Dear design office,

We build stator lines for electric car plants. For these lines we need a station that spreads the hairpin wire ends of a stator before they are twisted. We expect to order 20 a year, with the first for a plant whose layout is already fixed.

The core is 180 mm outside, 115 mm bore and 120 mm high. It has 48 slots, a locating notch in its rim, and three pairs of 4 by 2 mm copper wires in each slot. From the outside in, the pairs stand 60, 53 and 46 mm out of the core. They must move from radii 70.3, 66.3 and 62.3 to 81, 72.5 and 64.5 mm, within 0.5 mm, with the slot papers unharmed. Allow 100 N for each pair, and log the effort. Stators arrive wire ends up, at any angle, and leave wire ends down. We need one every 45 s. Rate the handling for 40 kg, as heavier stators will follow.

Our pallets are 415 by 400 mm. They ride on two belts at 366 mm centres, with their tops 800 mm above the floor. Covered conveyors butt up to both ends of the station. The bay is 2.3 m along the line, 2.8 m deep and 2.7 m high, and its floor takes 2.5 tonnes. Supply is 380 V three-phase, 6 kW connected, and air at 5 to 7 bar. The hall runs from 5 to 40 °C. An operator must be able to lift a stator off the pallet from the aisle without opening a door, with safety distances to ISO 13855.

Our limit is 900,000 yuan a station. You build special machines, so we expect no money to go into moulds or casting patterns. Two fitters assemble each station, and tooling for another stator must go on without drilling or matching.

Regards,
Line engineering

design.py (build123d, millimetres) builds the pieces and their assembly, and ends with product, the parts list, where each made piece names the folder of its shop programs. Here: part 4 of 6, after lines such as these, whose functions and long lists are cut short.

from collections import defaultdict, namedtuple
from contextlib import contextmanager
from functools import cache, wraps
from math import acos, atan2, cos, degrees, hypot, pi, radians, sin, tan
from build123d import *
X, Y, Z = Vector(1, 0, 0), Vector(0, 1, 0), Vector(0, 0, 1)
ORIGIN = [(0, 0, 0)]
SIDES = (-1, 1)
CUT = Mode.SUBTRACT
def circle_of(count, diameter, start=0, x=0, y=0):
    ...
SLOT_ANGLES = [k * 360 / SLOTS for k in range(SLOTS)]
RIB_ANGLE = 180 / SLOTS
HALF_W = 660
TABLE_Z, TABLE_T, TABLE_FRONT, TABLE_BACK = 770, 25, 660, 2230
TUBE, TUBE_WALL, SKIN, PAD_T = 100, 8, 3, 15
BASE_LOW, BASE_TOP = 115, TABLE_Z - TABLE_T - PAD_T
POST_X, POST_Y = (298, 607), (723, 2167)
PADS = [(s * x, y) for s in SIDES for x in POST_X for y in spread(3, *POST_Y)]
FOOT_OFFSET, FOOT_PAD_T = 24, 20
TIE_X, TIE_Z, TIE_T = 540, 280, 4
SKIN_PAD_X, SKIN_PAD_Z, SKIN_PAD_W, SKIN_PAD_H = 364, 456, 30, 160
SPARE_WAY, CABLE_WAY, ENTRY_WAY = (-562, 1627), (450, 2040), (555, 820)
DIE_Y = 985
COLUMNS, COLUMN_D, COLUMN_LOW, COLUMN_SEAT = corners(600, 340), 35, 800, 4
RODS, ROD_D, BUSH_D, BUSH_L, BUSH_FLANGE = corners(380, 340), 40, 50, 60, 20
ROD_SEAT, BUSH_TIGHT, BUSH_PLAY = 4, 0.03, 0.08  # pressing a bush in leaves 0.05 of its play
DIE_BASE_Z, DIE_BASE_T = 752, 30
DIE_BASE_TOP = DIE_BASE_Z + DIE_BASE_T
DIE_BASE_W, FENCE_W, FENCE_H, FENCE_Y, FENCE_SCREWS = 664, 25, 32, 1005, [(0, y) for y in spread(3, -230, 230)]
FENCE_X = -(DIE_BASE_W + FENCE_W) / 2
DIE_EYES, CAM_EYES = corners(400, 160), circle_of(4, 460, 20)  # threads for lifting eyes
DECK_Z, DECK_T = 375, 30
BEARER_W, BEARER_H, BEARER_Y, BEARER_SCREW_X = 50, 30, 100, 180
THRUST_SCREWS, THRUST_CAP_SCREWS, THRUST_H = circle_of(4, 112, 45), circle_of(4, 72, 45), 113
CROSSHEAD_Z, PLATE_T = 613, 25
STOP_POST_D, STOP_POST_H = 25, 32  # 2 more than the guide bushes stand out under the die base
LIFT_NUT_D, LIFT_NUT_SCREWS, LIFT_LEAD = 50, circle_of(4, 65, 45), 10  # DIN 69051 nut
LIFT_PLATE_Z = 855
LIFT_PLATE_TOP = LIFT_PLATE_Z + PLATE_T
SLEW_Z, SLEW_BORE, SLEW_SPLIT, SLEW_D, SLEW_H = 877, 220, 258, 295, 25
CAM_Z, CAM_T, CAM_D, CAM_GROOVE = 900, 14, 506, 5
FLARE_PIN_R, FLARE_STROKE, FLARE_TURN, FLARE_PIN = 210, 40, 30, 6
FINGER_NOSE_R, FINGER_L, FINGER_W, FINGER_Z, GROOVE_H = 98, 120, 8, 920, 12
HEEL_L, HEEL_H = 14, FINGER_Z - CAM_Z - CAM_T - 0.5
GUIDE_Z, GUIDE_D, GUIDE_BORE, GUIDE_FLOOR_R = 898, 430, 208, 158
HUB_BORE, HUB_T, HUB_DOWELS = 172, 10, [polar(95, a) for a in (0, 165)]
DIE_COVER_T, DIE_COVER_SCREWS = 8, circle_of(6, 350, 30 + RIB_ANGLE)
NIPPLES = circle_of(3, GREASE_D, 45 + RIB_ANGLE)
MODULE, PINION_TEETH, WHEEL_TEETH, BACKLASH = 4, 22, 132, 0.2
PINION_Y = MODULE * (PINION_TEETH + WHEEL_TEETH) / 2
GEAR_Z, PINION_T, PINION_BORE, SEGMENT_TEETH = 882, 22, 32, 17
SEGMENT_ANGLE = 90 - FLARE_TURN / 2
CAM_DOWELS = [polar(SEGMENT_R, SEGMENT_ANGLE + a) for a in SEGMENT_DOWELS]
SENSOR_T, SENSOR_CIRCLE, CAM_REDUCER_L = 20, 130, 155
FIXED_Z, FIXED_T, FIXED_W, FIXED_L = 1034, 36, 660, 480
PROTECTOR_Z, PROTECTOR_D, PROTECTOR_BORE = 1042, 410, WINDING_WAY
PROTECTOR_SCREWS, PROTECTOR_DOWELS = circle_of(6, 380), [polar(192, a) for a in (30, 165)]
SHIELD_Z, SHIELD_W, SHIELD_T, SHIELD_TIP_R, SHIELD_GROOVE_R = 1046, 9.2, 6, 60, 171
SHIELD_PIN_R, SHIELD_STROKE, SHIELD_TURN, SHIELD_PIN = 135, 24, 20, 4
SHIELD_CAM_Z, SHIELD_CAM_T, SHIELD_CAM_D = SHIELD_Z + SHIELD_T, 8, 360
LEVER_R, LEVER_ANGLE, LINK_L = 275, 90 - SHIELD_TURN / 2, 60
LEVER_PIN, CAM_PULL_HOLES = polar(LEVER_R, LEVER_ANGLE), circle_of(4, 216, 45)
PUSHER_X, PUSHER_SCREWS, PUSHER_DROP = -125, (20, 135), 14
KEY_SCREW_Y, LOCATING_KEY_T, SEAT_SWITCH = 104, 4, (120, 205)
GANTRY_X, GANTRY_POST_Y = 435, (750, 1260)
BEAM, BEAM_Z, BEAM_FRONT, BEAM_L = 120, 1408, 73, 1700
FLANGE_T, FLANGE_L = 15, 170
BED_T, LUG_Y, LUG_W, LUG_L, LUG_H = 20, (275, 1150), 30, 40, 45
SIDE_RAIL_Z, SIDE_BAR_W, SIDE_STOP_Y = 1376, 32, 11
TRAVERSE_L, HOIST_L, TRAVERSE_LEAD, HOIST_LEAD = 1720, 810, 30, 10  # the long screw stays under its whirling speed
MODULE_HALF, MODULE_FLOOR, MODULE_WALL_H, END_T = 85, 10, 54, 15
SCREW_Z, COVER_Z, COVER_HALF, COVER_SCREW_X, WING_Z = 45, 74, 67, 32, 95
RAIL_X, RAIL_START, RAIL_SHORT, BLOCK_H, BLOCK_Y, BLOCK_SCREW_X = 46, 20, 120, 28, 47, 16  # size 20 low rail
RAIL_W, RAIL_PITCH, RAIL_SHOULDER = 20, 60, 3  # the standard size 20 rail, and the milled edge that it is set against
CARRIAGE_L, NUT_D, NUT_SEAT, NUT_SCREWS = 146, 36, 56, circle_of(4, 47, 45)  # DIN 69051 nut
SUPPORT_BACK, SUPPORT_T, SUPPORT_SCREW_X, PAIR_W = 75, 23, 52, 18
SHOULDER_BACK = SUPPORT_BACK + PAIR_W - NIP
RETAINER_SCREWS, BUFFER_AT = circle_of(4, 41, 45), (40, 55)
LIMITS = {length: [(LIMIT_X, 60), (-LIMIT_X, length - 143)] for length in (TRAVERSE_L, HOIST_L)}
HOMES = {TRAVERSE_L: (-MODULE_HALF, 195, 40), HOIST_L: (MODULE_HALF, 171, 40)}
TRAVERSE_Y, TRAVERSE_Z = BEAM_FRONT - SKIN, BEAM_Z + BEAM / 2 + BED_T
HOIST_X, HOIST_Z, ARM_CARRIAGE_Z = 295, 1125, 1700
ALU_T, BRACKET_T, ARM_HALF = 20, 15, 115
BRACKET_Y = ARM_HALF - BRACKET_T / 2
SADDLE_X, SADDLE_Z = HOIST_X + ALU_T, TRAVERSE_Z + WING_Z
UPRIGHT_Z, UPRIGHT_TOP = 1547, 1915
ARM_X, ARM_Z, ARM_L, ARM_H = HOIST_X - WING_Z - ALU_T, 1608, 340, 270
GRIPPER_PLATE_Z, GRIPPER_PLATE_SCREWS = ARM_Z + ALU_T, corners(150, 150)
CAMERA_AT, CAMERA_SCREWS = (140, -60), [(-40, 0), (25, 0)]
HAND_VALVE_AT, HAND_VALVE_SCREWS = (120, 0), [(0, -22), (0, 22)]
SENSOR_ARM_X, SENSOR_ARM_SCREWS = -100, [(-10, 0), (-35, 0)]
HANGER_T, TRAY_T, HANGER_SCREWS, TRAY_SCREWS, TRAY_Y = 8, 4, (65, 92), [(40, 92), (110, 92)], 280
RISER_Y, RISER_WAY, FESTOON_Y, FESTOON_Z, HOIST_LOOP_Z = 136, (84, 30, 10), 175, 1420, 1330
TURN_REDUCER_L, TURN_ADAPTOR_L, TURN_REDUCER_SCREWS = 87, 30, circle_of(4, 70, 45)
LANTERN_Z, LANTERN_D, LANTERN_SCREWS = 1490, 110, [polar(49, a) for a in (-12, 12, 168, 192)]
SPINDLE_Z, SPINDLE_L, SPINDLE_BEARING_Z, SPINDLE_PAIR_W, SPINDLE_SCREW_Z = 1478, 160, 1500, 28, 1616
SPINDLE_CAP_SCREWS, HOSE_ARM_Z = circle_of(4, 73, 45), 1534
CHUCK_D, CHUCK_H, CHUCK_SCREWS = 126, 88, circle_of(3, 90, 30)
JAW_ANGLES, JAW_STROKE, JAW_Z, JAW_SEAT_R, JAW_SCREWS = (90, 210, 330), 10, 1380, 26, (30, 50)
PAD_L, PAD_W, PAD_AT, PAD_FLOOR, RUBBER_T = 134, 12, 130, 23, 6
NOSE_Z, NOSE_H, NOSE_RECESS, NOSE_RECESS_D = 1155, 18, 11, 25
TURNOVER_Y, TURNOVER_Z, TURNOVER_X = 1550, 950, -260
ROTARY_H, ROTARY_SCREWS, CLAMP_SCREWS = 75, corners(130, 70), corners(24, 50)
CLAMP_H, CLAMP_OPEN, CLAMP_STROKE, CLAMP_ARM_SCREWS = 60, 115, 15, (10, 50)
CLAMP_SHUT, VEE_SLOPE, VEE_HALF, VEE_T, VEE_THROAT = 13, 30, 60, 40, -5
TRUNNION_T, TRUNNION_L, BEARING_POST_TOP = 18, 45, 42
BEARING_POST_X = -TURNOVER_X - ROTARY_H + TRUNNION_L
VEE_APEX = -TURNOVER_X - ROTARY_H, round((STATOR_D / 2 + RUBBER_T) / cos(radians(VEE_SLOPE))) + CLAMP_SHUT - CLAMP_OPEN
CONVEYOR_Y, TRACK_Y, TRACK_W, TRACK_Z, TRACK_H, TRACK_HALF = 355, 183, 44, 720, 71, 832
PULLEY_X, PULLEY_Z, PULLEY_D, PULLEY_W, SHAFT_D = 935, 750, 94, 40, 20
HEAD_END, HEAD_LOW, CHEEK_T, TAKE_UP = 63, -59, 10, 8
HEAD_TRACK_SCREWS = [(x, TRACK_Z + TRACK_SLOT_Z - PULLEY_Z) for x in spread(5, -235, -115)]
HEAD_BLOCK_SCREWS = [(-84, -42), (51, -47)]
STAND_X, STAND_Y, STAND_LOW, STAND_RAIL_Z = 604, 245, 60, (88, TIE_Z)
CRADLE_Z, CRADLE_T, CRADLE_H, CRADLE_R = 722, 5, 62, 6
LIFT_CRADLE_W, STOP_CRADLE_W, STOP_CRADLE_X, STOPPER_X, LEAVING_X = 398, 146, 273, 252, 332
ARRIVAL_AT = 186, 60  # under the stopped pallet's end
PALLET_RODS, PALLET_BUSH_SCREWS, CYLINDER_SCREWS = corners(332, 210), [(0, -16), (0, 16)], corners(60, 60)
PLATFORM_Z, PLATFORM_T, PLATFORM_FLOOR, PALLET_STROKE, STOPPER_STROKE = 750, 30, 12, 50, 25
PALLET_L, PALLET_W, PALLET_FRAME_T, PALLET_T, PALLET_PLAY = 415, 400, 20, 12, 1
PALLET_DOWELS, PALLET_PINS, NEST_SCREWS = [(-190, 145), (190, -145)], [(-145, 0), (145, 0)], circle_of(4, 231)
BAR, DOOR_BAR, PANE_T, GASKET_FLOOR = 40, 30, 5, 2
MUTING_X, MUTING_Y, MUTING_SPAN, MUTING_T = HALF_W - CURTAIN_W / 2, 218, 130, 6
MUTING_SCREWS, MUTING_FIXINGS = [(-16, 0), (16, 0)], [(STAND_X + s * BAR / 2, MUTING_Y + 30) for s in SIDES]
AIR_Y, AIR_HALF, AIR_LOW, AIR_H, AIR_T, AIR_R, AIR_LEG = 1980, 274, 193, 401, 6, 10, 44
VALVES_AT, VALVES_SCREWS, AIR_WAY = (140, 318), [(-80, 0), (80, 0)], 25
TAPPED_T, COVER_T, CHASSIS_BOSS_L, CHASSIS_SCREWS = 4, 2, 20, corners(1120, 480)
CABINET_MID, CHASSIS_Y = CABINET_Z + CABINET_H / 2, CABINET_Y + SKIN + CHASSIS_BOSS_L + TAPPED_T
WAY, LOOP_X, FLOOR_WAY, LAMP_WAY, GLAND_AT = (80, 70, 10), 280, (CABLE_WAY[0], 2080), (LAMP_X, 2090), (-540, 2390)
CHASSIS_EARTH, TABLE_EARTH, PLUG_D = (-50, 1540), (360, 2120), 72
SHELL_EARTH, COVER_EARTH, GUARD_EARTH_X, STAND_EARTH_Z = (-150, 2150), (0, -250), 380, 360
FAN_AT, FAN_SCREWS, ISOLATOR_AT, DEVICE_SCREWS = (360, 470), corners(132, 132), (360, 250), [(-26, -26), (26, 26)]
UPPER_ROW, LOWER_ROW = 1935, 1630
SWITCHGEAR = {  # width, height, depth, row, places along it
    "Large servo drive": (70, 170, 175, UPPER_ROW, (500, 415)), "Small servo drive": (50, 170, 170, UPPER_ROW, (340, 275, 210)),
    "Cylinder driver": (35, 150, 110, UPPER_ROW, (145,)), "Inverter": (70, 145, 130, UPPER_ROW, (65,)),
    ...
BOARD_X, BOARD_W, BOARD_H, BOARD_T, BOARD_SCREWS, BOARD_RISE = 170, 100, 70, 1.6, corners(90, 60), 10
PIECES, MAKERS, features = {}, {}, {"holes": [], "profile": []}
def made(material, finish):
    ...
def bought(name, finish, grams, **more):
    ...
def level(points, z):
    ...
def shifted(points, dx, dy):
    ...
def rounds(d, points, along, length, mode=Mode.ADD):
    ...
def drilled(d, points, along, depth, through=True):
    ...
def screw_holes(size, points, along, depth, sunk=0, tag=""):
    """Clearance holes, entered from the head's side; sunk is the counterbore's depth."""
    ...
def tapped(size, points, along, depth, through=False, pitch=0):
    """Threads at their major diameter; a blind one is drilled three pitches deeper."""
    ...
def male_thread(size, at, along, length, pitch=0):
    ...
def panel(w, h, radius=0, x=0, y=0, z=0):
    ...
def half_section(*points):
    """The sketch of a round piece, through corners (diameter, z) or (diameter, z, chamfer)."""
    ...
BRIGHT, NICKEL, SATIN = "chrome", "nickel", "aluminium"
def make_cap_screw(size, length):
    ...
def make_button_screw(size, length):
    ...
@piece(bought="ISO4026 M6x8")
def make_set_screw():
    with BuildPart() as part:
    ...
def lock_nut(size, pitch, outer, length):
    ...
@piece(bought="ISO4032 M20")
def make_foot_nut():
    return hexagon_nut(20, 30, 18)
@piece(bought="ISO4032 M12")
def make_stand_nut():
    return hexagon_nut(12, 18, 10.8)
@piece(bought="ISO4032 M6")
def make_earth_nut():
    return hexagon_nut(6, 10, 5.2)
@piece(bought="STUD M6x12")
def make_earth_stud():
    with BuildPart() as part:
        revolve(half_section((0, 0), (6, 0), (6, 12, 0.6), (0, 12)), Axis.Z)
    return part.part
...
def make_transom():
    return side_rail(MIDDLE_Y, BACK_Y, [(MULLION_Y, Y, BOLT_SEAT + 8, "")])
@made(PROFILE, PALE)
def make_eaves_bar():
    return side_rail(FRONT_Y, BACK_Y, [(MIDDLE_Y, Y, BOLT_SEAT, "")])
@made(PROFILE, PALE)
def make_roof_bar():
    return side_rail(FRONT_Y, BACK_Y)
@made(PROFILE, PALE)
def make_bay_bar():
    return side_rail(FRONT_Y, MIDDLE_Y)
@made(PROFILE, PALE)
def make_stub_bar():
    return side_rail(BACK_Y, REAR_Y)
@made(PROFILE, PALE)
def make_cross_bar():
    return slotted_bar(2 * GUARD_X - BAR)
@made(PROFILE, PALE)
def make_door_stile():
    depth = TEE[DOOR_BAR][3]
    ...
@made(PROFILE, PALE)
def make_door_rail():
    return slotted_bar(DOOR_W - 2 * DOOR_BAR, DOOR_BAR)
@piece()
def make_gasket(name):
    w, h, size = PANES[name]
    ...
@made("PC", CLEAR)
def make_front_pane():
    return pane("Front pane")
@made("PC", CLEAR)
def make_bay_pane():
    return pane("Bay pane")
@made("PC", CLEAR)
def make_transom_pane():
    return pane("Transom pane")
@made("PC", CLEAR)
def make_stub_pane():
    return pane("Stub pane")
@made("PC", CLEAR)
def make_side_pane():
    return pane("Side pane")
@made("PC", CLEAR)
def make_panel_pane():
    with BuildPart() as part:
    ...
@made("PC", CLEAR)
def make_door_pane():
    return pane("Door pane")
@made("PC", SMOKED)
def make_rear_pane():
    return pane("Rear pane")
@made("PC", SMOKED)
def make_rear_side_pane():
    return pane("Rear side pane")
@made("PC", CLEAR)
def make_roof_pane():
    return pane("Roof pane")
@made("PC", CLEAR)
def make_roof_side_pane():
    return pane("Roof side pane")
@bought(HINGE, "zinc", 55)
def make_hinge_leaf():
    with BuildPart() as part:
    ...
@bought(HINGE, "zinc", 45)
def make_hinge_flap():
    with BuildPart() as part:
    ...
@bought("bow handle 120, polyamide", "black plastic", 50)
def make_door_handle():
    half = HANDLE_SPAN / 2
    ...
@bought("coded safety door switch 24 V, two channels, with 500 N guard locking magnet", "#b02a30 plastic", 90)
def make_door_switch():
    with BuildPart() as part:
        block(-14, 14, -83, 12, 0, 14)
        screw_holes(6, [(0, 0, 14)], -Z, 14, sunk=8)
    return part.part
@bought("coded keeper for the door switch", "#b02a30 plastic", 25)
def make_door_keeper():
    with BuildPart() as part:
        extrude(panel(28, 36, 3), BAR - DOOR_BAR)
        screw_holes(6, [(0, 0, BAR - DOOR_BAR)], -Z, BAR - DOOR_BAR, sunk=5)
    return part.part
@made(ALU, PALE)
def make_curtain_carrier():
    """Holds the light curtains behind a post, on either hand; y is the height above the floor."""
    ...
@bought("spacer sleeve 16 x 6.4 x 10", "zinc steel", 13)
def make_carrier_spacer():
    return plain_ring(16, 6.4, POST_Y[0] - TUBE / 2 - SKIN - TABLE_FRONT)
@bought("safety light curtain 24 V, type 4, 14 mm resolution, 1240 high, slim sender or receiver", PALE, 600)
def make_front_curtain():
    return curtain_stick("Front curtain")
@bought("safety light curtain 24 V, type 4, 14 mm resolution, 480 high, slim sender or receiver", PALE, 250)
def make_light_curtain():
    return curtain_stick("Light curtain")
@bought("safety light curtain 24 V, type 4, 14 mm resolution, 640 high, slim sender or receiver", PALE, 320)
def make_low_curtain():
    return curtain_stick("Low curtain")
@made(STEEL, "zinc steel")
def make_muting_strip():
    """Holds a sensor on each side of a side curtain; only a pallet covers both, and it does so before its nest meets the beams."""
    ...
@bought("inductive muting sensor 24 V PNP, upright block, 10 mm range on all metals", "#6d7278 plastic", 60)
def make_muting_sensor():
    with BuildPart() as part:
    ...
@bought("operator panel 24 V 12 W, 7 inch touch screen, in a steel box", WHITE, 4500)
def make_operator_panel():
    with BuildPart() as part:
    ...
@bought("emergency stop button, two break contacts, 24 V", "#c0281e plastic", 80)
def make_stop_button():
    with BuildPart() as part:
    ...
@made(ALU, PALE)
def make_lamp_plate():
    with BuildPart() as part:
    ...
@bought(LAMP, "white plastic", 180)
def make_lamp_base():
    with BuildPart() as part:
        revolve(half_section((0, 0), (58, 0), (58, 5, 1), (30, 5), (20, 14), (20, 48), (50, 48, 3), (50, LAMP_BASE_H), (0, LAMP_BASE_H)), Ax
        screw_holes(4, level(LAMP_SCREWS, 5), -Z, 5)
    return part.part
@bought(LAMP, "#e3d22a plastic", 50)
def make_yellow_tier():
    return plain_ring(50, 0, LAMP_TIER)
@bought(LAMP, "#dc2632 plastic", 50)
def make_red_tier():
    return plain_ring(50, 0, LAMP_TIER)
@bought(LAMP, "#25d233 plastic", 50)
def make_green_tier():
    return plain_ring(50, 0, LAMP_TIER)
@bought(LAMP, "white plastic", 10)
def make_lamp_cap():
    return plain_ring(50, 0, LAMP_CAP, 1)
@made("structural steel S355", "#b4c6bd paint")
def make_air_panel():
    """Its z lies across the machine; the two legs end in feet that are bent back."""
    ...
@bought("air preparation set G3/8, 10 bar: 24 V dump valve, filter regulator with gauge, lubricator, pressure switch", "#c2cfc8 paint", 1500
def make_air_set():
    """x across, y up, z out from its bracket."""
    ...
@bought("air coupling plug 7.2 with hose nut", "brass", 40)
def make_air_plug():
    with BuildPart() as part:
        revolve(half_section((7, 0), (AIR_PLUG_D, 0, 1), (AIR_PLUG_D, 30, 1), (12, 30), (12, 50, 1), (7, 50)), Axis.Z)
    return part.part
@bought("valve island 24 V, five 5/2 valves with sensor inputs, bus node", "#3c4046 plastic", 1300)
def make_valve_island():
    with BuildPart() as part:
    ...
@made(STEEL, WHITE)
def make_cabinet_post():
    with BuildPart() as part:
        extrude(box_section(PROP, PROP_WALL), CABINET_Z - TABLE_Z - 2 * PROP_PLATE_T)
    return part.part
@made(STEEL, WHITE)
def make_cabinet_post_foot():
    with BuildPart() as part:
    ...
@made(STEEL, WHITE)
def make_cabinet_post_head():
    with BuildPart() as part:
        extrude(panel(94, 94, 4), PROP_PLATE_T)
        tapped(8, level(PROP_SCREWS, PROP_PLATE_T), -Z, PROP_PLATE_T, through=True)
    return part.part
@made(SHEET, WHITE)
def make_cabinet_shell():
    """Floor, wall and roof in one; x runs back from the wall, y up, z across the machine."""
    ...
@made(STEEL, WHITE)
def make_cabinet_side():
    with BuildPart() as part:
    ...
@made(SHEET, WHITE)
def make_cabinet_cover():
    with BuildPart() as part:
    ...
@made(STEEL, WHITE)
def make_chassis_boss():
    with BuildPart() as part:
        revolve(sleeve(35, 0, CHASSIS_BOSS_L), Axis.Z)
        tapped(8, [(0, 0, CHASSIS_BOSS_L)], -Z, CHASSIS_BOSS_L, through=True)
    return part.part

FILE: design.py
@made("galvanised steel DX51D", "zinc steel")
def make_chassis():
    with BuildPart() as part:
        extrude(panel(1180, 560, 5), TAPPED_T)
        extrude(panel(*WAY, -LOOP_X), TAPPED_T, mode=CUT)
        drilled(6, [(-CHASSIS_EARTH[0], CHASSIS_EARTH[1] - CABINET_MID, TAPPED_T)], -Z, TAPPED_T)
        screw_holes(8, level(CHASSIS_SCREWS, TAPPED_T), -Z, TAPPED_T)
        tapped(4, [(-x, row - CABINET_MID + s * (h / 2 + 8), TAPPED_T) for _, h, _, row, along in SWITCHGEAR.values() for x in along for s in SIDES],
               -Z, TAPPED_T, through=True)
        tapped(3, level(shifted(BOARD_SCREWS, -BOARD_X, LOWER_ROW - CABINET_MID), TAPPED_T), -Z, TAPPED_T, through=True)
    return part.part


def switchgear(name):
    """A case with a fixing ear and a terminal step at top and bottom."""
    w, h, depth, *_ = SWITCHGEAR[name]
    with BuildPart() as part:
        extrude(panel(w, h + 30, 3), 3)
        extrude(panel(w, h, 2), depth - 20)
        extrude(panel(w, h - 36, 2), depth)
        screw_holes(4, [(0, s * (h / 2 + 8), 3) for s in SIDES], -Z, 3)
    return part.part


@bought("servo drive 1.5 kW 380 V, 5.4 A, 14 A peak, safe torque off", "#34373c plastic", 1700)
def make_large_servo_drive():
    return switchgear("Large servo drive")


@bought("servo drive 750 W 380 V, 3.5 A, 11 A peak, safe torque off", "#34373c plastic", 1200)
def make_small_servo_drive():
    return switchgear("Small servo drive")


@bought("electric cylinder driver 24 V, 5 A peak", "#34373c plastic", 300)
def make_cylinder_driver():
    return switchgear("Cylinder driver")


@bought("inverter 400 W 380 V, 1.5 A", "#34373c plastic", 900)
def make_inverter():
    return switchgear("Inverter")


@bought("vision controller 24 V 40 W", "#6d7278 paint", 1500)
def make_vision_controller():
    return switchgear("Vision controller")


@bought("PLC 24 V 20 W with motion bus, 32 inputs, 16 outputs, analogue input", "#6d7278 plastic", 900)
def make_controller():
    return switchgear("Controller")


@bought("modular safety relay 24 V, 16 two-channel inputs, with muting, timed and guard locking outputs", "#e3c62a plastic", 850)
def make_safety_relay():
    return switchgear("Safety relay")


@bought("circuit breaker block 380 V: 3 x 20 A and 3 x 4 A", "white plastic", 700)
def make_breaker():
    return switchgear("Breaker")


@bought("circuit breaker 380 V, three poles, 10 A", "white plastic", 300)
def make_large_branch_breaker():
    return switchgear("Large branch breaker")


@bought("circuit breaker 380 V, three poles, 6 A", "white plastic", 300)
def make_small_branch_breaker():
    return switchgear("Small branch breaker")


@bought("electronic fuse module 24 V, eight channels, each set from 1 to 6 A", "#6d7278 plastic", 220)
def make_fuse_module():
    return switchgear("Fuse module")


@bought("contactor 380 V 25 A, 24 V coil", "#6d7278 plastic", 500)
def make_contactor():
    return switchgear("Contactor")


@bought("power supply 380 V to 24 V, 20 A", SATIN, 1000)
def make_power_supply():
    return switchgear("Power supply")


@bought("terminal strip 500 V 32 A, 40 ways, with earth terminals", "#9a9ea3 plastic", 450)
def make_terminal_strip():
    return switchgear("Terminal strip")


@made("FR4", "green")
def make_brake_board():
    with BuildPart() as part:
        extrude(panel(BOARD_W, BOARD_H), BOARD_T)
        screw_holes(3, level(BOARD_SCREWS, BOARD_T), -Z, BOARD_T)
    return part.part


@bought("hexagon spacer M3 x 10, male and female", "brass", 2)
def make_board_spacer():
    with BuildPart() as part:
        with BuildSketch():
            RegularPolygon(2.75, 6, major_radius=False)
        extrude(amount=BOARD_RISE)
        rounds(3, ORIGIN, -Z, 5)
        male_thread(3, (0, 0, 0), -Z, 5)
        tapped(3, [(0, 0, BOARD_RISE)], -Z, 6)
    return part.part


def vent(depth):
    with BuildPart() as part:
        extrude(panel(148, 148, 6), 3)
        extrude(panel(118, 118, 4, z=10), -10 - depth)
        with BuildSketch():
            with GridLocations(0, 14, 1, 7):
                Rectangle(100, 8)
        extrude(amount=depth + 10, both=True, mode=CUT)
        screw_holes(4, level(FAN_SCREWS, 3), -Z, 3)
    return part.part


@bought("filter fan 24 V 8 W, 100 m3/h", "#c9ccc8 plastic", 500)
def make_filter_fan():
    return vent(55)


@bought("outlet filter 148 x 148", "#c9ccc8 plastic", 150)
def make_outlet_filter():
    return vent(18)


@bought("main isolator switch 380 V 32 A, lockable", "#c0281e plastic", 220)
def make_isolator():
    with BuildPart() as part:
        extrude(panel(66, 66, 6), 3)
        rounds(45, [(0, 0, 14)], -Z, 74)
        extrude(panel(12, 44, 4), 32)
        screw_holes(4, level(DEVICE_SCREWS, 3), -Z, 3)
    return part.part


@bought("cable gland M25 x 1.5 with strain relief", "#9a9ea3 plastic", 25)
def make_cable_gland():
    with BuildPart() as part:
        revolve(half_section((14, -11), (25, -11), (25, 0), (33, 0), (33, 24, 4), (14, 24)), Axis.Z)
        male_thread(25, (0, 0, 0), -Z, 11, 1.5)
    return part.part


@bought("gland lock nut M25 x 1.5", "#9a9ea3 plastic", 5)
def make_gland_nut():
    return lock_nut(25, 1.5, 35, 6)


def edge_trim(wall, way=WAY):
    w, h, radius = way
    with BuildPart() as part:
        for z, reach, high in ((-1.5, 5, 1.5), (0, 0, wall), (wall, 5, 1.5)):
            extrude(panel(w + 2 * reach, h + 2 * reach, radius + reach, z=z), high)
        extrude(panel(w - 4, h - 4, radius - 2), 2 * wall, both=True, mode=CUT)
    return part.part


@bought("edge trim for 3 mm sheet, cut to length", "#b9c0bc rubber", 12, material="rubber EPDM")
def make_edge_trim():
    return edge_trim(SKIN)


@bought("edge trim for 4 mm sheet, cut to length", "#b9c0bc rubber", 12, material="rubber EPDM")
def make_chassis_trim():
    return edge_trim(TAPPED_T)


@bought("edge trim for 8 mm plate, cut to length", "#b9c0bc rubber", 12, material="rubber EPDM")
def make_hanger_trim():
    return edge_trim(HANGER_T, RISER_WAY)


def grommet(hole, bore, wall):
    rim = hole + 4
    with BuildPart() as part:
        revolve(half_section((bore, -2), (rim, -2, 1), (rim, 0), (hole, 0), (hole, wall), (rim, wall), (rim, wall + 2, 1), (bore, wall + 2)), Axis.Z)
    return part.part


@bought("grommet for a 12 mm hole", "#b9c0bc rubber", 2, material="rubber EPDM")
def make_grommet():
    return grommet(12, 6, SKIN)


@bought("grommet for a 25 mm hole", "#b9c0bc rubber", 3, material="rubber EPDM")
def make_hose_grommet():
    return grommet(AIR_WAY, 20, AIR_T)


@bought("toothed earth ring terminal M6 for 6 mm2", "brass", 3, material="copper")
def make_earth_lug():
    with BuildPart() as part:
        extrude(panel(12, 24, 5, y=6), 1)
        rounds(6, [(0, 10, 3.5)], Y, 10)
        screw_holes(6, [(0, 0, 1)], -Z, 1)
    return part.part


@bought("mains plug IEC 60309, 380 V 32 A, five pins, with cord grip", "#c0281e plastic", 280)
def make_mains_plug():
    with BuildPart() as part:
        revolve(half_section((0, 0), (34, 0, 3), (38, 30), (PLUG_D, 60), (PLUG_D, 125, 2), (63, 125), (63, 170), (58, 170), (58, 128), (0, 128)), Axis.Z)
        rounds(6, level(circle_of(5, 30), 128), Z, 38)
    return part.part


# ---------------------------------------------------------------- putting it together

places, place_of, body_of, lugs, sensors = defaultdict(list), {}, {}, {}, {}
joins, joints, couples, loops, followers, drives, cables = [], [], [], [], [], [], []
benches = [[]]


def on(origin, z_dir=Z, x_dir=None):
    return Plane(origin=origin, x_dir=x_dir, z_dir=z_dir).location


def way_of(place, direction):
    return (place * Pos(direction)).position - place.position


def numbers(vector):
    return [round(v, 5) for v in vector]

def solid_of(copy):
    return MAKERS[copy.rpartition("-")[0]]()


def copies(name, *where, body="frame"):
    names = []
    for place in where:
        places[name].append(place)
        names.append(f"{name}-{len(places[name])}")
        place_of[names[-1]], body_of[names[-1]] = place, body
    return names


def step(names, way=Z, travel=150, beside=None, **more):
    """Where something stands in the way, the copies are brought in front of their place from beside."""
    way_in = {"from": numbers(way), "travel": travel} if beside is None else {"path": [numbers(Vector(way) * travel), numbers(beside)]}
    benches[-1].append({"put": names, **way_in, **more})
    return names


def put(name, *where, body="frame", way=Z, travel=150):
    return step(copies(name, *where, body=body), way, travel)


@contextmanager
def aside(name, way=Z, travel=300, beside=None):
    """What is put inside is built on the bench, and then goes in as one."""
    benches.append([])
    yield
    steps = benches.pop()
    benches[-1].append({"group": name, "steps": steps})
    step(["@" + name], way, travel, beside)


def screws(size, length, where, body, button=False, beside=None, **more):
    kind, standard, maker = ("Button", "ISO7380", make_button_screw) if button else ("Cap", "ISO4762", make_cap_screw)
    name, by_way = f"{kind} screw M{size}x{length}", defaultdict(list)
    PIECES[name], MAKERS[name] = {"bought": f"{standard} M{size}x{length}"}, lambda: maker(size, length)
    for place in where:
        by_way[tuple(numbers(way_of(place, Z)))].append(place)
    for way, some in by_way.items():
        step(copies(name, *some, body=body), way, length + (2 if beside is None else 40), beside, **more)


def fasten(names, size, length, tag="", **how):
    """A screw in each clearance hole of that size in these copies; those on moving bodies are set with threadlocker."""
    seats = [place_of[name] * on(Vector(hole.at) + Vector(hole.along) * hole.sunk, -Vector(hole.along))
             for name in names for hole in solid_of(name).holes if (hole.kind, hole.d, hole.tag) == ("screw", size, tag)]
    screws(size, length, seats, body_of[names[0]], **how)
    return names


def earth_screw(earthed, place):
    lugs[earthed] = fasten(put("Earth lug", place, way=way_of(place, Z), travel=20), 6, 10, button=True)[0]


def join(kind, first, second):
    joins.extend([a, b, kind] for a, b in zip(first, second * len(first) if len(second) == 1 else second))
    return first


def weld(new, old):
    """MAG welds wherever one of the new copies butts on one of the old."""
    boxes = {name: solid_of(name).moved(place_of[name]).bounding_box() for name in new + old}
    for a in new:
        for b in old:
            shared = sorted(min(p, q) - max(u, v) for p, q, u, v in zip(boxes[a].max, boxes[b].max, boxes[a].min, boxes[b].min))
            if shared[0] > -0.01 and shared[1] > 2:
                joins.append([a, b, "weld"])
    return new


def joint(name, kind, carrier, moves, at, axis, span=None, **more):
    joints.append({"name": name, "type": kind, "on": carrier, "moves": moves, "at": numbers(at), "axis": numbers(axis),
                   **({"range": list(span)} if span else {}), **more})


def drive(name, by, rated, peak, speed, brake=False):
    drives.append({"joint": name, "by": by, "rated": rated, "peak": peak, "speed": speed, "brake": brake})


def unit(fixed, moving, place, carrier, body, way=Z, travel=100):
    """A bought unit's fixed and moving part, which share an origin."""
    return step(copies(fixed, place, body=carrier) + copies(moving, place, body=body), way, travel)


def build_base():
    levels, front, back = (BASE_LOW + TUBE / 2, BASE_TOP - TUBE / 2), POST_Y[0] - TUBE / 2, POST_Y[1] + TUBE / 2
    inner, pedestals = POST_X[0] - TUBE / 2, {}

    def pedestal(s):
        frame = put("Inner post", *[Pos(s * POST_X[0], y, BASE_LOW) for y in POST_Y])
        start = min(s * x for x in POST_X) + TUBE / 2
        rungs = weld(put("Base rung", *[on((start, y, z), X, -Z) for y in POST_Y for z in levels], way=X * s), frame)
        frame = frame + weld(put("Outer post", *[on((s * POST_X[1], y, BASE_LOW), Z, X * s) for y in POST_Y], way=X * s), rungs)
        rails = []
        for x, way in zip(POST_X, (-s, s)):
            rails += weld(put("Base rail", *[on((s * x, front + TUBE, z), Y, X) for z in levels], way=X * way), frame)
        struts = weld(put("Base strut", *[Pos(s * POST_X[0], DIE_Y + k * BEARER_Y, BASE_LOW + TUBE) for k in SIDES], way=X * -s), rails)
        weld(put("Table pad", *[Pos(x, y, BASE_TOP) for x, y in PADS if x * s > 0]), frame + rails)
        turns = {(1, 1): 0, (-1, 1): 90, (-1, -1): 180, (1, -1): 270}
        pads = [Pos(s * x, y, BASE_LOW - FOOT_PAD_T) * Rot(Z=turns[s * i, j]) for i, x in zip(SIDES, POST_X) for j, y in zip(SIDES, POST_Y)]
        weld(put("Foot pad", *pads, way=-Z), frame)
        weld(put("Inner skin", on((s * (inner - SKIN / 2) - SKIN / 2, front, BASE_LOW), X, Y), way=X * -s), rails)
        for y, way in ((front - SKIN / 2, -Y), (back + SKIN / 2, Y)):
            with aside(f"end skin {len(places['End skin']) + 1}", way):
                skin = put("End skin", on((s * sum(POST_X) / 2, y + s * SKIN / 2, BASE_LOW), Y * -s, X * s))
                join("press", put("Clinch nut", on(Vector(s * TIE_X, y, TIE_Z) - way * SKIN / 2, -way), way=-way), skin)
                if y < front:
                    weld(put("Skin pad", facing_front(s * SKIN_PAD_X, front - SKIN, SKIN_PAD_Z), way=way), skin)
            weld(skin, rungs)
        pedestals[s] = frame + struts
        return [pad * Pos(FOOT_OFFSET, FOOT_OFFSET, FOOT_PAD_T - BASE_LOW) for pad in pads]

    feet = pedestal(-1)
    ties = put("Base bridge", *[on((-inner, POST_Y[1], z), X, -Z) for z in levels], way=X)
    bearers = put("Bearer", *[Pos(0, DIE_Y + k * BEARER_Y, DECK_Z - BEARER_H) for k in SIDES], way=X)
    with aside("right pedestal", X):
        feet += pedestal(1)
    weld(ties + bearers, pedestals[-1] + pedestals[1])
    for k, foot in enumerate(feet, 1):
        with aside(f"foot {k}", -Z, 60):
            put("Base foot", foot)
            put("Foot nut", foot * Pos(0, 0, BASE_LOW - FOOT_PAD_T - 18))
    for s in SIDES:
        fasten(put("Side cover", on((s * (HALF_W - SKIN), sum(POST_Y) / 2, BASE_LOW), X * s, Y * s), way=X * s), 6, 12, button=True)
    fasten(put("Rear cover", facing_back(0, back, BASE_LOW), way=Y), 6, 12, button=True)
    return bearers


def die(z, x=0, y=0, turn=0):
    return Pos(x, DIE_Y + y, z) * Rot(Z=turn)


def build_die_lift(bearers):
    housing_z = DECK_Z + DECK_T
    shoulder = housing_z + THRUST_H
    put("Motor deck", die(DECK_Z), travel=400)
    with aside("lift screw", travel=400):
        housing = put("Thrust housing", die(housing_z))
        unit("Lift bearing outer", "Lift bearing inner", die(shoulder - 30), "frame", "lift screw")
        fasten(put("Thrust cap", die(shoulder)), 6, 20)
        screw = step(copies("Lift screw", die(shoulder), body="lift screw") + copies("Lift nut", die(CROSSHEAD_Z), body="die"))
        put("Lift lock nut", die(shoulder - 42), body="lift screw", way=-Z)
        coupling = join("clamp", put("Lift coupling", die(DECK_Z + 25), body="lift screw", way=-Z), screw[:1])
    fasten(housing, 8, 25)
    with aside("crosshead", travel=200):
        crosshead = put("Crosshead", die(CROSSHEAD_Z), body="die")
        put("Guide rod", *[die(CROSSHEAD_Z + PLATE_T - ROD_SEAT, *at) for at in RODS], body="die")
        fasten(crosshead, 12, 40)
    fasten(crosshead, 8, 40)
    fasten(put("Stop post", *[die(CROSSHEAD_Z + PLATE_T, *at) for at in DIE_EYES], body="die"), 8, 40)
    motor = unit("Lift motor", "Lift rotor", die(DECK_Z), "frame", "lift screw", -Z, 70)
    fasten(motor[:1], 8, 25)
    join("clamp", coupling, motor[1:])
    fasten(put("Table", Pos(0, 0, TABLE_Z - TABLE_T)), 12, 25)
    fasten(put("Entry frame", Pos(*ENTRY_WAY, TABLE_Z)), 4, 10, button=True)
    earth_screw("table", Pos(*TABLE_EARTH, TABLE_Z) * Rot(Z=-90))
    fasten(put("Die fence", Pos(FENCE_X, FENCE_Y, TABLE_Z)), 8, 40)
    with aside("die base"):
        base = put("Die base", die(DIE_BASE_Z))
        join("press", put("Guide bush", *[die(DIE_BASE_TOP, *at) for at in RODS]), base)
    fasten(bearers, 10, 50)  # last, with the nut run down, so that the guide rods centre the deck
    span = DIE_BASE_TOP + BUSH_FLANGE - LIFT_PLATE_Z, DIE_BASE_Z - STOP_POST_H - CROSSHEAD_Z - PLATE_T
    joint("die lift", "slide", "frame", "die", die(DIE_BASE_Z).position, Z, span)
    joint("lift screw", "hinge", "frame", "lift screw", die(shoulder - 15).position, Z)
    couples.append({"follows": "lift screw", "drive": "die lift", "ratio": -360 / LIFT_LEAD, "between": screw, "unit": True})
    drive("die lift", motor, 5400, 13000, 100, brake=True)


def finger_ring(name, carrier, z, tip_r, pin_r, pin_z, stroke, turn, first=0):
    """One finger for each slot, from the angle first, moved both ways by the cam; a pin is screwed in from below or pressed in from above."""
    for k, angle in enumerate(SLOT_ANGLES, 1):
        body, place = f"{name.lower()} finger {k}", die(z, turn=first + angle)
        with aside(body, travel=50):
            finger = put(f"{name} finger", place * Pos(tip_r, 0, 0), body=body)
            pin = put(f"{name} pin", place * Pos(pin_r, 0, pin_z), body=body, way=Z if pin_z > 0 else -Z, travel=40)
            if pin_z > 0:
                join("press", pin, finger)
        joint(body, "slide", carrier, body, (place * Pos(pin_r - 40, 0, 3)).position, way_of(place, X))
        couples.append({"follows": body, "drive": f"{name.lower()} cam", "ratio": stroke / turn, "between": pin + [f"{name} cam-1"]})


def build_die():
    face = LIFT_PLATE_Z - SENSOR_T
    with aside("lift plate"):
        plate = put("Lift plate", die(LIFT_PLATE_Z), body="die")
        join("press", put("Long dowel", *[die(LIFT_PLATE_TOP - 10, *at) for at in HUB_DOWELS], body="die"), plate)
    fasten(plate, 12, 30)
    with aside("cam drive", -Z, 80):
        reducer = copies("Cam reducer", die(face, y=PINION_Y), body="die")
        output = copies("Cam reducer output", die(face, y=PINION_Y, turn=-90), body="pinion")
        sun = copies("Cam reducer input", die(face - CAM_REDUCER_L + 7, y=PINION_Y), body="cam rotor")
        step(reducer + output + sun)
        fasten(put("Torque sensor", die(face, y=PINION_Y), body="die"), 8, 20)
        motor = unit("Cam motor", "Cam rotor", die(face - CAM_REDUCER_L, y=PINION_Y), "die", "cam rotor", -Z)
        fasten(motor[:1], 8, 25)
        join("clamp", sun, motor[1:])
    fasten(plate, 8, 30, "sensor")
    fasten(put("Lower ring", die(LIFT_PLATE_TOP), body="die"), 6, 20)
    unit("Cam bearing inner", "Cam bearing outer", die(SLEW_Z), "die", "flaring cam")
    with aside("flaring cam"):
        cam = put("Flaring cam", die(CAM_Z), body="flaring cam")
        segment = put("Gear segment", die(GEAR_Z, turn=SEGMENT_ANGLE), body="flaring cam", way=-Z)
        dowels = [die(GEAR_Z + 1, *at) for at in CAM_DOWELS]
        join("press", put("Dowel", *dowels, body="flaring cam"), segment)
        fasten(cam, 8, 20, "segment")
    fasten(cam, 8, 20, "bearing")
    pinion = put("Pinion", die(GEAR_Z, y=PINION_Y, turn=-90), body="pinion")
    fasten(put("Pinion washer", die(GEAR_Z + PINION_T, y=PINION_Y), body="pinion"), 10, 25)
    fasten(put("Finger guide", die(GUIDE_Z), body="die"), 8, 50)
    fasten(put("Centring plug", die(LIFT_PLATE_TOP), body="die"), 10, 50)
    joint("flaring cam", "hinge", "die", "flaring cam", die(SLEW_Z + SLEW_H / 2).position, Z, (0, FLARE_TURN))
    joint("pinion", "hinge", "die", "pinion", die(face - 20, y=PINION_Y).position, Z)
    joint("cam rotor", "hinge", "die", "cam rotor", place_of[motor[0]].position, Z)
    couples.append({"follows": "pinion", "drive": "flaring cam", "ratio": -WHEEL_TEETH / PINION_TEETH, "between": pinion + segment})
    couples.append({"follows": "cam rotor", "drive": "pinion", "ratio": 30, "between": sun + output, "unit": True})
    drive("flaring cam", motor, 1400, 1500, 20)
    finger_ring("Flaring", "die", FINGER_Z, FINGER_NOSE_R, FLARE_PIN_R, -HEEL_H, -FLARE_STROKE, FLARE_TURN)
    fasten(put("Die cover", die(FINGER_Z + GROOVE_H), body="die"), 6, 16, button=True)
    put("Grease nipple", *[die(FINGER_Z + GROOVE_H + DIE_COVER_T, *at) for at in NIPPLES], body="die")


def build_protector():
    for k, at in enumerate(COLUMNS, 1):
        with aside(f"column {k}"):
            foot = put("Column foot", die(DIE_BASE_TOP, *at))
            put("Column", die(COLUMN_LOW, *at))
            fasten(foot, 10, 25)
        fasten(foot, 6, 35)
    with aside("fixed plate"):
        plate = put("Fixed plate", die(FIXED_Z))
        join("press", put("Long dowel", *[die(FIXED_Z, *at) for at in PROTECTOR_DOWELS]), plate)
    fasten(plate, 10, 40)
    put("Protector guide", die(PROTECTOR_Z))
    joint("protector cam", "hinge", "frame", "protector cam", die(PUSHER_Z).position, Z, (0, SHIELD_TURN))
    finger_ring("Protector", "frame", SHIELD_Z, SHIELD_TIP_R, SHIELD_PIN_R, 0.5, SHIELD_STROKE, SHIELD_TURN, RIB_ANGLE)
    put("Protector cam", die(SHIELD_CAM_Z), body="protector cam")
    fasten(put("Locating ring", die(LOCATOR_Z)), 6, 30, button=True)
    fasten(put("Locating key", die(FIXED_Z + FIXED_T - LOCATING_KEY_T, y=KEY_SCREW_Y)), 4, 8, button=True)
    sensors["seat"] = fasten(put("Photo sensor", die(FIXED_Z + FIXED_T, *SEAT_SWITCH, turn=-30)), 3, 16)[0]
    x, y = LEVER_PIN
    pusher = step(copies("Protector actuator", die(PUSHER_Z, PUSHER_X, y))
                  + copies("Protector rod", die(PUSHER_Z, x - LINK_L, y), body="protector rod"), Y)
    fasten(pusher[:1], 6, 60)
    put("Protector link", die(SHIELD_CAM_Z - 7.9, x - LINK_L / 2, y), body="protector link", way=Y)
    put("Shoulder screw", die(SHIELD_CAM_Z, x, y), body="protector cam", way=-Z, travel=25)
    put("Shoulder screw", die(SHIELD_CAM_Z, x - LINK_L, y), body="protector rod", way=-Z, travel=25)
    joint("protector rod", "slide", "frame", "protector rod", die(PUSHER_Z, PUSHER_X, y).position, X)
    joint("protector link", "hinge", "protector cam", "protector link", die(SHIELD_CAM_Z - 4, x, y).position, Z)
    loops.append({"between": ["protector link", "protector rod"], "at": numbers(die(SHIELD_CAM_Z - 4, x - LINK_L, y).position), "axis": [0, 0, 1]})
    drive("protector cam", pusher, 50, 54, 20)


def turnover_stand(post, place):
    with aside(post.lower()):
        foot = put("Turnover foot", place)
        put(post, place * on((-PLATE_T, 0, ALU_T), X, Y))
        fasten(foot, 10, 25, "post")
    fasten(foot, 10, 25)


def build_turnover():
    bodies = "turnover jaw 1", "turnover jaw 2"

    def on_axis(x, way):
        return on((x, TURNOVER_Y, TURNOVER_Z), way, Y)

    def clamp_at(place):
        parts = copies("Clamp body", place, body="turnover")
        parts += [copies("Clamp slide", place * Rot(Z=turn), body=body)[0] for body, turn in zip(bodies, (0, 180))]
        return fasten(step(parts, way_of(place, Z))[:1], 8, 60), parts[1:]

    turnover_stand("Turnover post", Pos(TURNOVER_X, TURNOVER_Y, TABLE_Z))
    table = unit("Rotary table", "Rotary flange", on_axis(TURNOVER_X, X), "frame", "turnover", X)
    fasten(table[:1], 8, 70)
    head = on_axis(TURNOVER_X + ROTARY_H, X)
    clamp, slides = clamp_at(head)
    turnover_stand("Bearing post", Pos(BEARING_POST_X, TURNOVER_Y, TABLE_Z) * Rot(Z=180))
    sensors["turnover"] = fasten(put("Photo sensor", Pos(BEARING_POST_X + PLATE_T / 2, TURNOVER_Y, TURNOVER_Z + BEARING_POST_TOP) * Rot(Z=-90)), 3, 16)[0]
    rings = copies("Flange bearing", on_axis(BEARING_POST_X, -X)) + copies("Flange bearing ring", on_axis(BEARING_POST_X - 1, -X), body="turnover")
    fasten(step(rings, -X, 10, Z * 300)[:1], 8, 20, beside=Z * 300)
    with aside("second clamp", -X, 40, Z * 300):
        trunnion = put("Trunnion", on_axis(BEARING_POST_X - TRUNNION_L, X), body="turnover")
        clamp_at(on_axis(BEARING_POST_X - TRUNNION_L, -X))
    join("clamp", rings[1:], trunnion)
    for body, slide in zip(bodies, slides):
        out = way_of(place_of[slide], X)
        vee = place_of[slide] * on((CLAMP_OPEN, -VEE_T / 2, 0), Y, Z)
        with aside(body, out, 30):
            jaw = put("Vee jaw", vee, body=body)
            for s in SIDES:
                pad = vee * Pos(*VEE_APEX, VEE_T / 2) * Rot(Z=-s * VEE_SLOPE) * on((s * 55, 0, 0), -Y, X)
                join("glue", put("Vee pad", pad, body=body, way=-out), jaw)
        fasten(jaw, 8, 20)
        joint(body, "slide", "turnover", body, (head * Pos(0, 0, CLAMP_H / 2)).position, -out, (0, CLAMP_STROKE))
    joints.insert(-2, {"name": "turnover", "type": "hinge", "on": "frame", "moves": "turnover", "at": numbers(head.position - X * 30),
                       "axis": [1, 0, 0], "range": [0, 180]})
    couples.append({"follows": bodies[1], "drive": bodies[0], "ratio": 1, "between": slides[::-1], "unit": True})
    drive("turnover", table, 20, 20, 90)
    # both clamps are on the same hoses and push the same jaws, with 1400 N each; at a friction of 0.6 the jaws hold 1900 N
    drive(bodies[0], clamp + slides[:1], 2 * 1400, 2 * 1400, 30)


def rail_with_blocks(name, place, middle, carrier, body):
    """The rail is screwed down against its shoulder while each block is pushed between two of its holes."""
    rail, along = copies(name, place * Pos(0, RAIL_START, 0), body=carrier), [middle + s * BLOCK_Y for s in SIDES]
    blocks = copies("Rail block", *[place * Pos(0, y, 0) for y in along], body=body)
    step(rail + blocks, way_of(place, Z), 60)
    first = RAIL_START + solid_of(rail[0]).holes[0].at[1]
    fasten(rail, 5, 16, aside={copy: numbers(way_of(place, Y) * (RAIL_PITCH / 2 - (y - first) % RAIL_PITCH)) for copy, y in zip(blocks, along)})


def build_module(name, place, length, middle, lead, rail, motor, carrier, body, force, speed):
    """A ball screw module whose carriage stands at middle."""
    up, along, spindle = way_of(place, Z), way_of(place, Y), f"{name.lower()} screw"
    shoulder = length - SHOULDER_BACK

    def across(y):
        return place * on((0, y, 0), -Y, X)

    def on_screw(y):
        return place * on((0, y, SCREW_Z), Y, X)

    fasten(put(f"{name} base", place, body=carrier, way=up), 8, 20)
    fasten(put("Limit switch", *[place * Pos(*at, MODULE_FLOOR) for at in LIMITS[length]], body=carrier, way=up), 3, 25)
    side = HOMES[length][0] / MODULE_HALF
    home = place * on(HOMES[length], X * side, Y * -side)  # it looks up at the plate on the carriage
    sensors[name] = fasten(put("Photo sensor", home, body=carrier, way=way_of(home, Z)), 3, 16)[0]
    for s in SIDES:
        rail_with_blocks(rail, place * Pos(s * RAIL_X, 0, MODULE_FLOOR), middle, carrier, body)
    with aside(spindle, up, 120):
        carriage = put("Carriage", place * Pos(0, middle, 0), body=body)
        screw = copies(f"{name} screw", on_screw(shoulder), body=spindle)
        nut = copies(f"{name} nut", on_screw(middle + CARRIAGE_L / 2), body=body)
        step(screw + nut, along, length)
        fasten(nut, 5, 20)
        support = put("Support block", across(length - SUPPORT_BACK), body=carrier, way=along)
        put("Buffer", place_of[support[0]] * Pos(*BUFFER_AT, SUPPORT_T), body=carrier, way=-along, travel=10)
        unit("Screw bearing outer", "Screw bearing inner", on_screw(shoulder), carrier, spindle, along)
        put("Screw lock nut", on_screw(shoulder + PAIR_W), body=spindle, way=along)
        fasten(put("Bearing retainer", on_screw(shoulder + PAIR_W), body=carrier, way=along), 4, 16)
        coupling = join("clamp", put("Screw coupling", on_screw(shoulder + 30), body=spindle, way=along), screw)
        join("press", unit("End bearing outer", "End bearing inner", on_screw(END_T - 9), carrier, spindle, -along)[1:], screw)
    fasten(carriage, 5, 30)
    fasten(support, 6, 60)
    with aside(f"{name.lower()} idle end", -along, 30):
        plate = put("Idle plate", across(END_T), body=carrier)
        put("Buffer", place_of[plate[0]] * on((*BUFFER_AT, 0), -Z), body=carrier, way=along)
    fasten(plate, 4, 25)
    fasten(put("Motor plate", across(length), body=carrier, way=along), 4, 25)
    servo = unit(f"{motor} motor", f"{motor} rotor", place * on((0, length, SCREW_Z), -Y, Z), carrier, spindle, along, 50)
    fasten(servo[:1], 6, 20)
    join("clamp", coupling, servo[1:])
    fasten(put(f"{name} cover", place * Pos(0, 0, COVER_Z), body=carrier, way=up), 4, 16)
    reach = BUFFER_L + CARRIAGE_L / 2
    joint(name.lower(), "slide", carrier, body, (place * Pos(0, middle, MODULE_FLOOR + 10)).position, along,
          (END_T + reach - middle, length - SUPPORT_BACK - SUPPORT_T - reach - middle))
    joint(spindle, "hinge", carrier, spindle, on_screw(shoulder + PAIR_W / 2).position, along)
    couples.append({"follows": spindle, "drive": name.lower(), "ratio": -360 / lead, "between": screw + nut, "unit": True})
    drive(name.lower(), servo, force, 3 * force, speed, brake=motor == "Hoist")


def upright_at(x, z):
    return on((x, DIE_Y, z), X, Y)


def facing_front(x, y, z):
    return on((x, y, z), -Y, X)


def build_gantry():
    cap_z, caps = BEAM_Z - BEAM / 2 - 2 * FLANGE_T, []
    for k, y in enumerate(GANTRY_POST_Y, 1):
        at = Pos(GANTRY_X, y, TABLE_Z + FLANGE_T)
        with aside(f"gantry post {k}"):
            foot = put("Gantry foot", at * Pos(0, 0, -FLANGE_T))
            post = weld(put("Gantry post", at), foot)
            weld(put("Post gusset", *[at * on((-5 * s, s * TUBE / 2, 0), X * s, Y * s) for s in SIDES], travel=GANTRY_POST_H), foot + post)
            caps += weld(put("Post cap", Pos(GANTRY_X, y, cap_z)), post)
        fasten(foot, 10, 35)
    side = on((GANTRY_X - BEAM / 2, TRAVERSE_Y, SIDE_RAIL_Z), -X, Z)
    with aside("gantry beam"):
        beam = put("Gantry beam", on((GANTRY_X, BEAM_FRONT, BEAM_Z), Y, X))
        for y, way in ((BEAM_FRONT, -Y), (BEAM_FRONT + BEAM_L, Y)):
            weld(put("Beam cap", on((GANTRY_X, y, BEAM_Z), way, X), way=way), beam)
        weld(put("Beam seat", *[Pos(GANTRY_X, y, cap_z + FLANGE_T) for y in GANTRY_POST_Y], way=-Z), beam)
        weld(put("Module bed", Pos(GANTRY_X, TRAVERSE_Y, TRAVERSE_Z - BED_T)), beam)
        weld(put("Module lug", *[Pos(GANTRY_X - BEAM / 2, y, TRAVERSE_Z - LUG_H) for y in LUG_Y], way=-X), beam)
        weld(put("Side bar", side, way=-X), beam)
    fasten(caps, 10, 25, beside=X * 400)
    rail_with_blocks("Long rail", side * Pos(0, 0, SIDE_BAR_W), DIE_Y - TRAVERSE_Y, "frame", "saddle")
    fasten(put("Rail stop", side * on((0, SIDE_STOP_Y + 8, SIDE_BAR_W), -Y, X), way=-X), 5, 40)
    build_module("Traverse", Pos(GANTRY_X, TRAVERSE_Y, TRAVERSE_Z), TRAVERSE_L, DIE_Y - TRAVERSE_Y, TRAVERSE_LEAD,
                 "Long rail", "Servo", "frame", "saddle", 450, 500)
    with aside("saddle"):
        saddle = put("Saddle", die(SADDLE_Z, GANTRY_X), body="saddle")
        put("Saddle bracket", *[facing_front(SADDLE_X, DIE_Y + s * BRACKET_Y + BRACKET_T / 2, SADDLE_Z + ALU_T) for s in SIDES], body="saddle")
        fasten(saddle, 6, 25, "bracket")
        fasten(fasten(put("Upright", upright_at(HOIST_X, UPRIGHT_Z), body="saddle", way=-X), 8, 25), 6, 25)
    fasten(saddle, 6, 25)
    with aside("cable hanger"):
        hanger = put("Cable hanger", die(UPRIGHT_TOP, LOOP_X), body="saddle")
        benches[-1].append({"put": copies("Hanger trim", die(UPRIGHT_TOP, LOOP_X, RISER_Y), body="saddle"), "in_place": "wound"})
        put("Festoon clamp", die(UPRIGHT_TOP + HANGER_T, LOOP_X, FESTOON_Y), body="saddle")
        fasten(hanger, 6, 20, "clamp", button=True)
    fasten(hanger, 6, 20, button=True)
    fasten(put("Steady bracket", upright_at(HOIST_X, SIDE_RAIL_Z), body="saddle", way=-X), 5, 20)
    fasten(put("Wiper plate", facing_front(HOIST_X + ALU_T / 2, DIE_Y - MODULE_HALF, SIDE_RAIL_Z), body="saddle", way=-X), 4, 10, button=True)
    build_module("Hoist", on((HOIST_X, DIE_Y, HOIST_Z), -X, -Y), HOIST_L, ARM_CARRIAGE_Z - HOIST_Z, HOIST_LEAD,
                 "Short rail", "Hoist", "saddle", "arm", 1350, 250)
    fasten(put("Hoist cheek", facing_front(HOIST_X + ALU_T / 2, DIE_Y - ARM_HALF, UPRIGHT_Z), body="saddle", way=-Y), 6, 16, button=True)
    shield = facing_front(HOIST_X, DIE_Y - MODULE_HALF - 1, HOIST_Z + HOIST_L - END_T / 2)
    fasten(put("Motor shield", shield, body="saddle", way=-Y), 4, 8, button=True)
    with aside("arm", -X, 100):
        shelf = put("Shelf", die(ARM_Z), body="arm")
        put("Arm bracket", *[on((ARM_X, DIE_Y + s * BRACKET_Y - BRACKET_T / 2, GRIPPER_PLATE_Z), Y, -X) for s in SIDES], body="arm")
        fasten(shelf, 6, 25)
        back = fasten(fasten(put("Arm back", upright_at(ARM_X, ARM_Z), body="arm", way=X), 8, 25), 6, 25, "bracket")
        fasten(put("Camera", die(ARM_Z, *CAMERA_AT), body="arm", way=-Z), 4, 40)
        fasten(put("Cable tray", die(ARM_Z - TRAY_T), body="arm", way=-Z), 4, 12, button=True)
    fasten(back, 6, 25)


def build_gripper():
    face = GRIPPER_PLATE_Z + ALU_T
    motor_z, top = face + TURN_REDUCER_L + TURN_ADAPTOR_L, SPINDLE_BEARING_Z + SPINDLE_PAIR_W
    with aside("gripper", travel=750):
        plate = put("Gripper plate", die(GRIPPER_PLATE_Z), body="arm")
        output = copies("Turn reducer output", die(face), body="gripper")
        sun = copies("Turn reducer input", die(motor_z - 5) * Rot(Y=180), body="gripper rotor")
        step(copies("Turn reducer", die(face), body="arm") + copies("Turn adaptor", die(face + TURN_REDUCER_L), body="arm") + output + sun)
        fasten(plate, 6, 25, "reducer")
        with aside("spindle", -Z, 80):
            lantern = put("Lantern", die(LANTERN_Z), body="arm")
            unit("Spindle bearing outer", "Spindle bearing inner", die(SPINDLE_BEARING_Z), "arm", "gripper", travel=150)
            put("Spindle cap", die(top), body="arm")
            fasten(lantern, 4, 35)
            put("Spindle", die(SPINDLE_Z), body="gripper", way=-Z, travel=170)
            put("Spindle lock nut", die(top), body="gripper")
        fasten(plate, 6, 20, "lantern")
        put("Set screw", die(SPINDLE_SCREW_Z) * on((0, 17.99, 0), Y), body="gripper", way=Y)
        servo = unit("Servo motor", "Servo rotor", die(motor_z) * Rot(Y=180), "arm", "gripper rotor")
        fasten(servo[:1], 6, 20)
        join("clamp", sun, servo[1:])
        chuck = copies("Chuck", die(SPINDLE_Z), body="gripper")
        jaws = [copies("Master jaw", die(JAW_Z, turn=angle), body=f"jaw {k}")[0] for k, angle in enumerate(JAW_ANGLES, 1)]
        step(chuck + jaws, -Z)
        fasten(chuck, 8, 80)
        put("Nose stud", die(SPINDLE_Z - CHUCK_H + 15), body="gripper", way=-Z)
        put("Nose rod", die(NOSE_Z + NOSE_H), body="gripper", way=-Z)
        joint("gripper turn", "hinge", "arm", "gripper", die(top - SPINDLE_PAIR_W / 2).position, Z, (-180, 180))
        for jaw in jaws:
            body, out, finger = body_of[jaw], way_of(place_of[jaw], X), place_of[jaw] * on((JAW_SEAT_R, 0, 0), X, -Z)
            bare = fasten(put("Gripper finger", finger, body=body, way=-Z, travel=220), 8, 30)
            join("glue", put("Finger pad", finger * Pos(PAD_AT, 0, PAD_FLOOR), body=body, way=out), bare)
            joint(body, "slide", "gripper", body, (place_of[jaw] * Pos(40, 0, 25)).position, out, (0, JAW_STROKE))
            drive(body, chuck + [jaw], 1000, 1000, 20)
        put("Gripper nose", die(NOSE_Z), body="gripper", way=-Z)
        put("Nose washer", die(NOSE_Z + NOSE_RECESS - 2), body="gripper", way=-Z)
        screws(8, 20, [die(NOSE_Z + NOSE_RECESS - 2) * Rot(X=180)], "gripper")
    fasten(plate, 8, 25)
    fasten(put("Hose arm", die(HOSE_ARM_Z) * on((LANTERN_D / 2 - 1, 0, 0), X), body="arm", way=X, travel=20), 5, 65)
    fasten(put("Hand valve", die(face, *HAND_VALVE_AT), body="arm"), 4, 16)
    fasten(put("Sensor arm", die(face, SENSOR_ARM_X), body="arm"), 5, 16, button=True)
    sensors["arm"] = fasten(put("Photo sensor", die(face, SENSOR_ARM_X - 120) * Rot(Y=180), body="arm", way=-Z), 3, 12)[0]
    joint("gripper rotor", "hinge", "arm", "gripper rotor", die(motor_z).position, Z)
    couples.append({"follows": "gripper rotor", "drive": "gripper turn", "ratio": 20, "between": sun + output, "unit": True})
    drive("gripper turn", servo, 44, 120, 180)


def slot_nuts(name, points, out, along, way, travel):
    """Slid in from the bar's end; out is the way the slot opens."""
    return put(name, *[on(point, out, along) for point in points], way=way, travel=travel)


def build_stand(s):
    x = s * STAND_X
    with aside(f"stand {(s + 3) // 2}"):
        put("Stand rail", *[on((x, CONVEYOR_Y - STAND_Y + BAR / 2, z), Y, X) for z in STAND_RAIL_Z])
        for k in SIDES:
            fasten(put("Stand leg", on((x, CONVEYOR_Y + k * STAND_Y, STAND_LOW), Z, X * -k), way=Y * k), 8, 45)
        if s > 0:
            earth = on((x - BAR, CONVEYOR_Y + STAND_Y, STAND_EARTH_Z), -X, -Y)
            slot_nuts("Small slot nut", [earth.position], -X, Z, -Z, STAND_EARTH_Z)
            earth_screw("conveyor", earth)
        slot_nuts("Small slot nut", [(x - s * BAR, CONVEYOR_Y + STAND_Y, TIE_Z)], X * -s, Z, -Z, TIE_Z)
        for k in SIDES:
            with aside(f"stand foot {len(places['Stand foot']) + 1}", -Z, 60):
                put("Stand foot", Pos(x, CONVEYOR_Y + k * STAND_Y, 0))
                put("Stand nut", on((x, CONVEYOR_Y + k * STAND_Y, STAND_LOW), -Z))
        top = put("Stand top", on((x, CONVEYOR_Y - STAND_Y - BAR / 2, TRACK_Z - BAR / 2), Y, X))
        fixings = [(s * u, v) for u, v in MUTING_FIXINGS]
        slot_nuts("Small slot nut", level(fixings, TRACK_Z), Z, Y, -Y, MUTING_Y)
        fasten(top, 8, 45)
        put("Muting strip", on((s * MUTING_X, MUTING_Y, TRACK_Z + MUTING_T * (s < 0)), Z * s, X * s))
        screws(6, 16, [Pos(at) for at in level(fixings, TRACK_Z + MUTING_T)], "frame", button=True)
        fasten(put("Muting sensor", *[Pos(s * MUTING_X + k * MUTING_SPAN / 2, MUTING_Y, TRACK_Z + MUTING_T) for k in SIDES]), 4, 10, button=True)
    return top


def between_tracks(z, x=0, y=0):
    return Pos(x, CONVEYOR_Y + y, z)


def build_pallet_lift():
    with aside("stopper"):
        stop = put("Stopper cradle", on((STOP_CRADLE_X, CONVEYOR_Y, CRADLE_Z), X, Y))
        stopper = unit("Stopper cylinder", "Stopper piston", between_tracks(CRADLE_Z, STOPPER_X), "frame", "stopper", -Z)
        fasten(stop, 10, 20)
        put("Pallet sensor", between_tracks(CRADLE_Z + CRADLE_T, LEAVING_X))
        fasten(put("Stop dog", facing_front(STOPPER_X, CONVEYOR_Y, DOG_Z), body="stopper"), 10, 25)
        put("Stop damper", on((PALLET_L / 2, CONVEYOR_Y, DOG_Z + DAMPER_AT), X, Y), body="stopper", way=X, travel=20)
    fasten(stop, 8, 16, button=True)
    with aside("pallet lift"):
        lift = put("Lift cradle", on((0, CONVEYOR_Y, CRADLE_Z), X, Y))
        cylinder = unit("Pallet cylinder", "Pallet piston", between_tracks(CRADLE_Z), "frame", "platform", -Z)
        fasten(lift, 10, 20)
        fasten(put("Pallet bush", *[between_tracks(CRADLE_Z + CRADLE_T, *at) for at in PALLET_RODS]), 4, 12)
        put("Pallet sensor", between_tracks(CRADLE_Z + CRADLE_T, *ARRIVAL_AT))
        with aside("platform"):
            platform = put("Platform", between_tracks(PLATFORM_Z), body="platform")
            put("Pallet pin", *[between_tracks(PLATFORM_Z + PLATFORM_T, *at) for at in PALLET_PINS], body="platform")
            fasten(platform, 6, 30, "pin")
            put("Pallet rod", *[between_tracks(PLATFORM_Z - PALLET_ROD_L, *at) for at in PALLET_RODS], body="platform", way=-Z)
            fasten(platform, 6, 25)
        fasten(platform, 10, 25)
        collars = [between_tracks(PLATFORM_Z - PALLET_ROD_L - COLLAR_L, *at) for at in PALLET_RODS]
        fasten(put("Rod collar", *collars, body="platform", way=-Z), 6, 30)
    fasten(lift, 8, 16, button=True)
    joint("pallet lift", "slide", "frame", "platform", between_tracks(CRADLE_Z).position, Z, (0, PALLET_STROKE))
    joint("stopper", "slide", "frame", "stopper", between_tracks(CRADLE_Z, STOPPER_X).position, Z, (-STOPPER_STROKE, 0))
    drive("pallet lift", cylinder, 1500, 1870, 100)
    drive("stopper", stopper, 1500, 1680, 100)
    return platform


def head(s, k, out=0):
    """The pulley's axis at the end s of the track k, out from the track's middle."""
    return on((s * PULLEY_X, CONVEYOR_Y + k * (TRACK_Y + out), PULLEY_Z), Y * -s, X * s)


def on_pulley(s, k, out):
    return on(head(s, k, out).position, Y * k, X)


def close_head(name, s, k):
    cheek = put(name, head(s, k, (TRACK_W + CHEEK_T) / 2), way=Y * k, travel=120)
    face = head(s, k, TRACK_W / 2 + CHEEK_T)
    screws(6, 65, [on((face * Pos(*at)).position, Y * k) for at in HEAD_TRACK_SCREWS + HEAD_BLOCK_SCREWS], "frame", button=True)
    return cheek
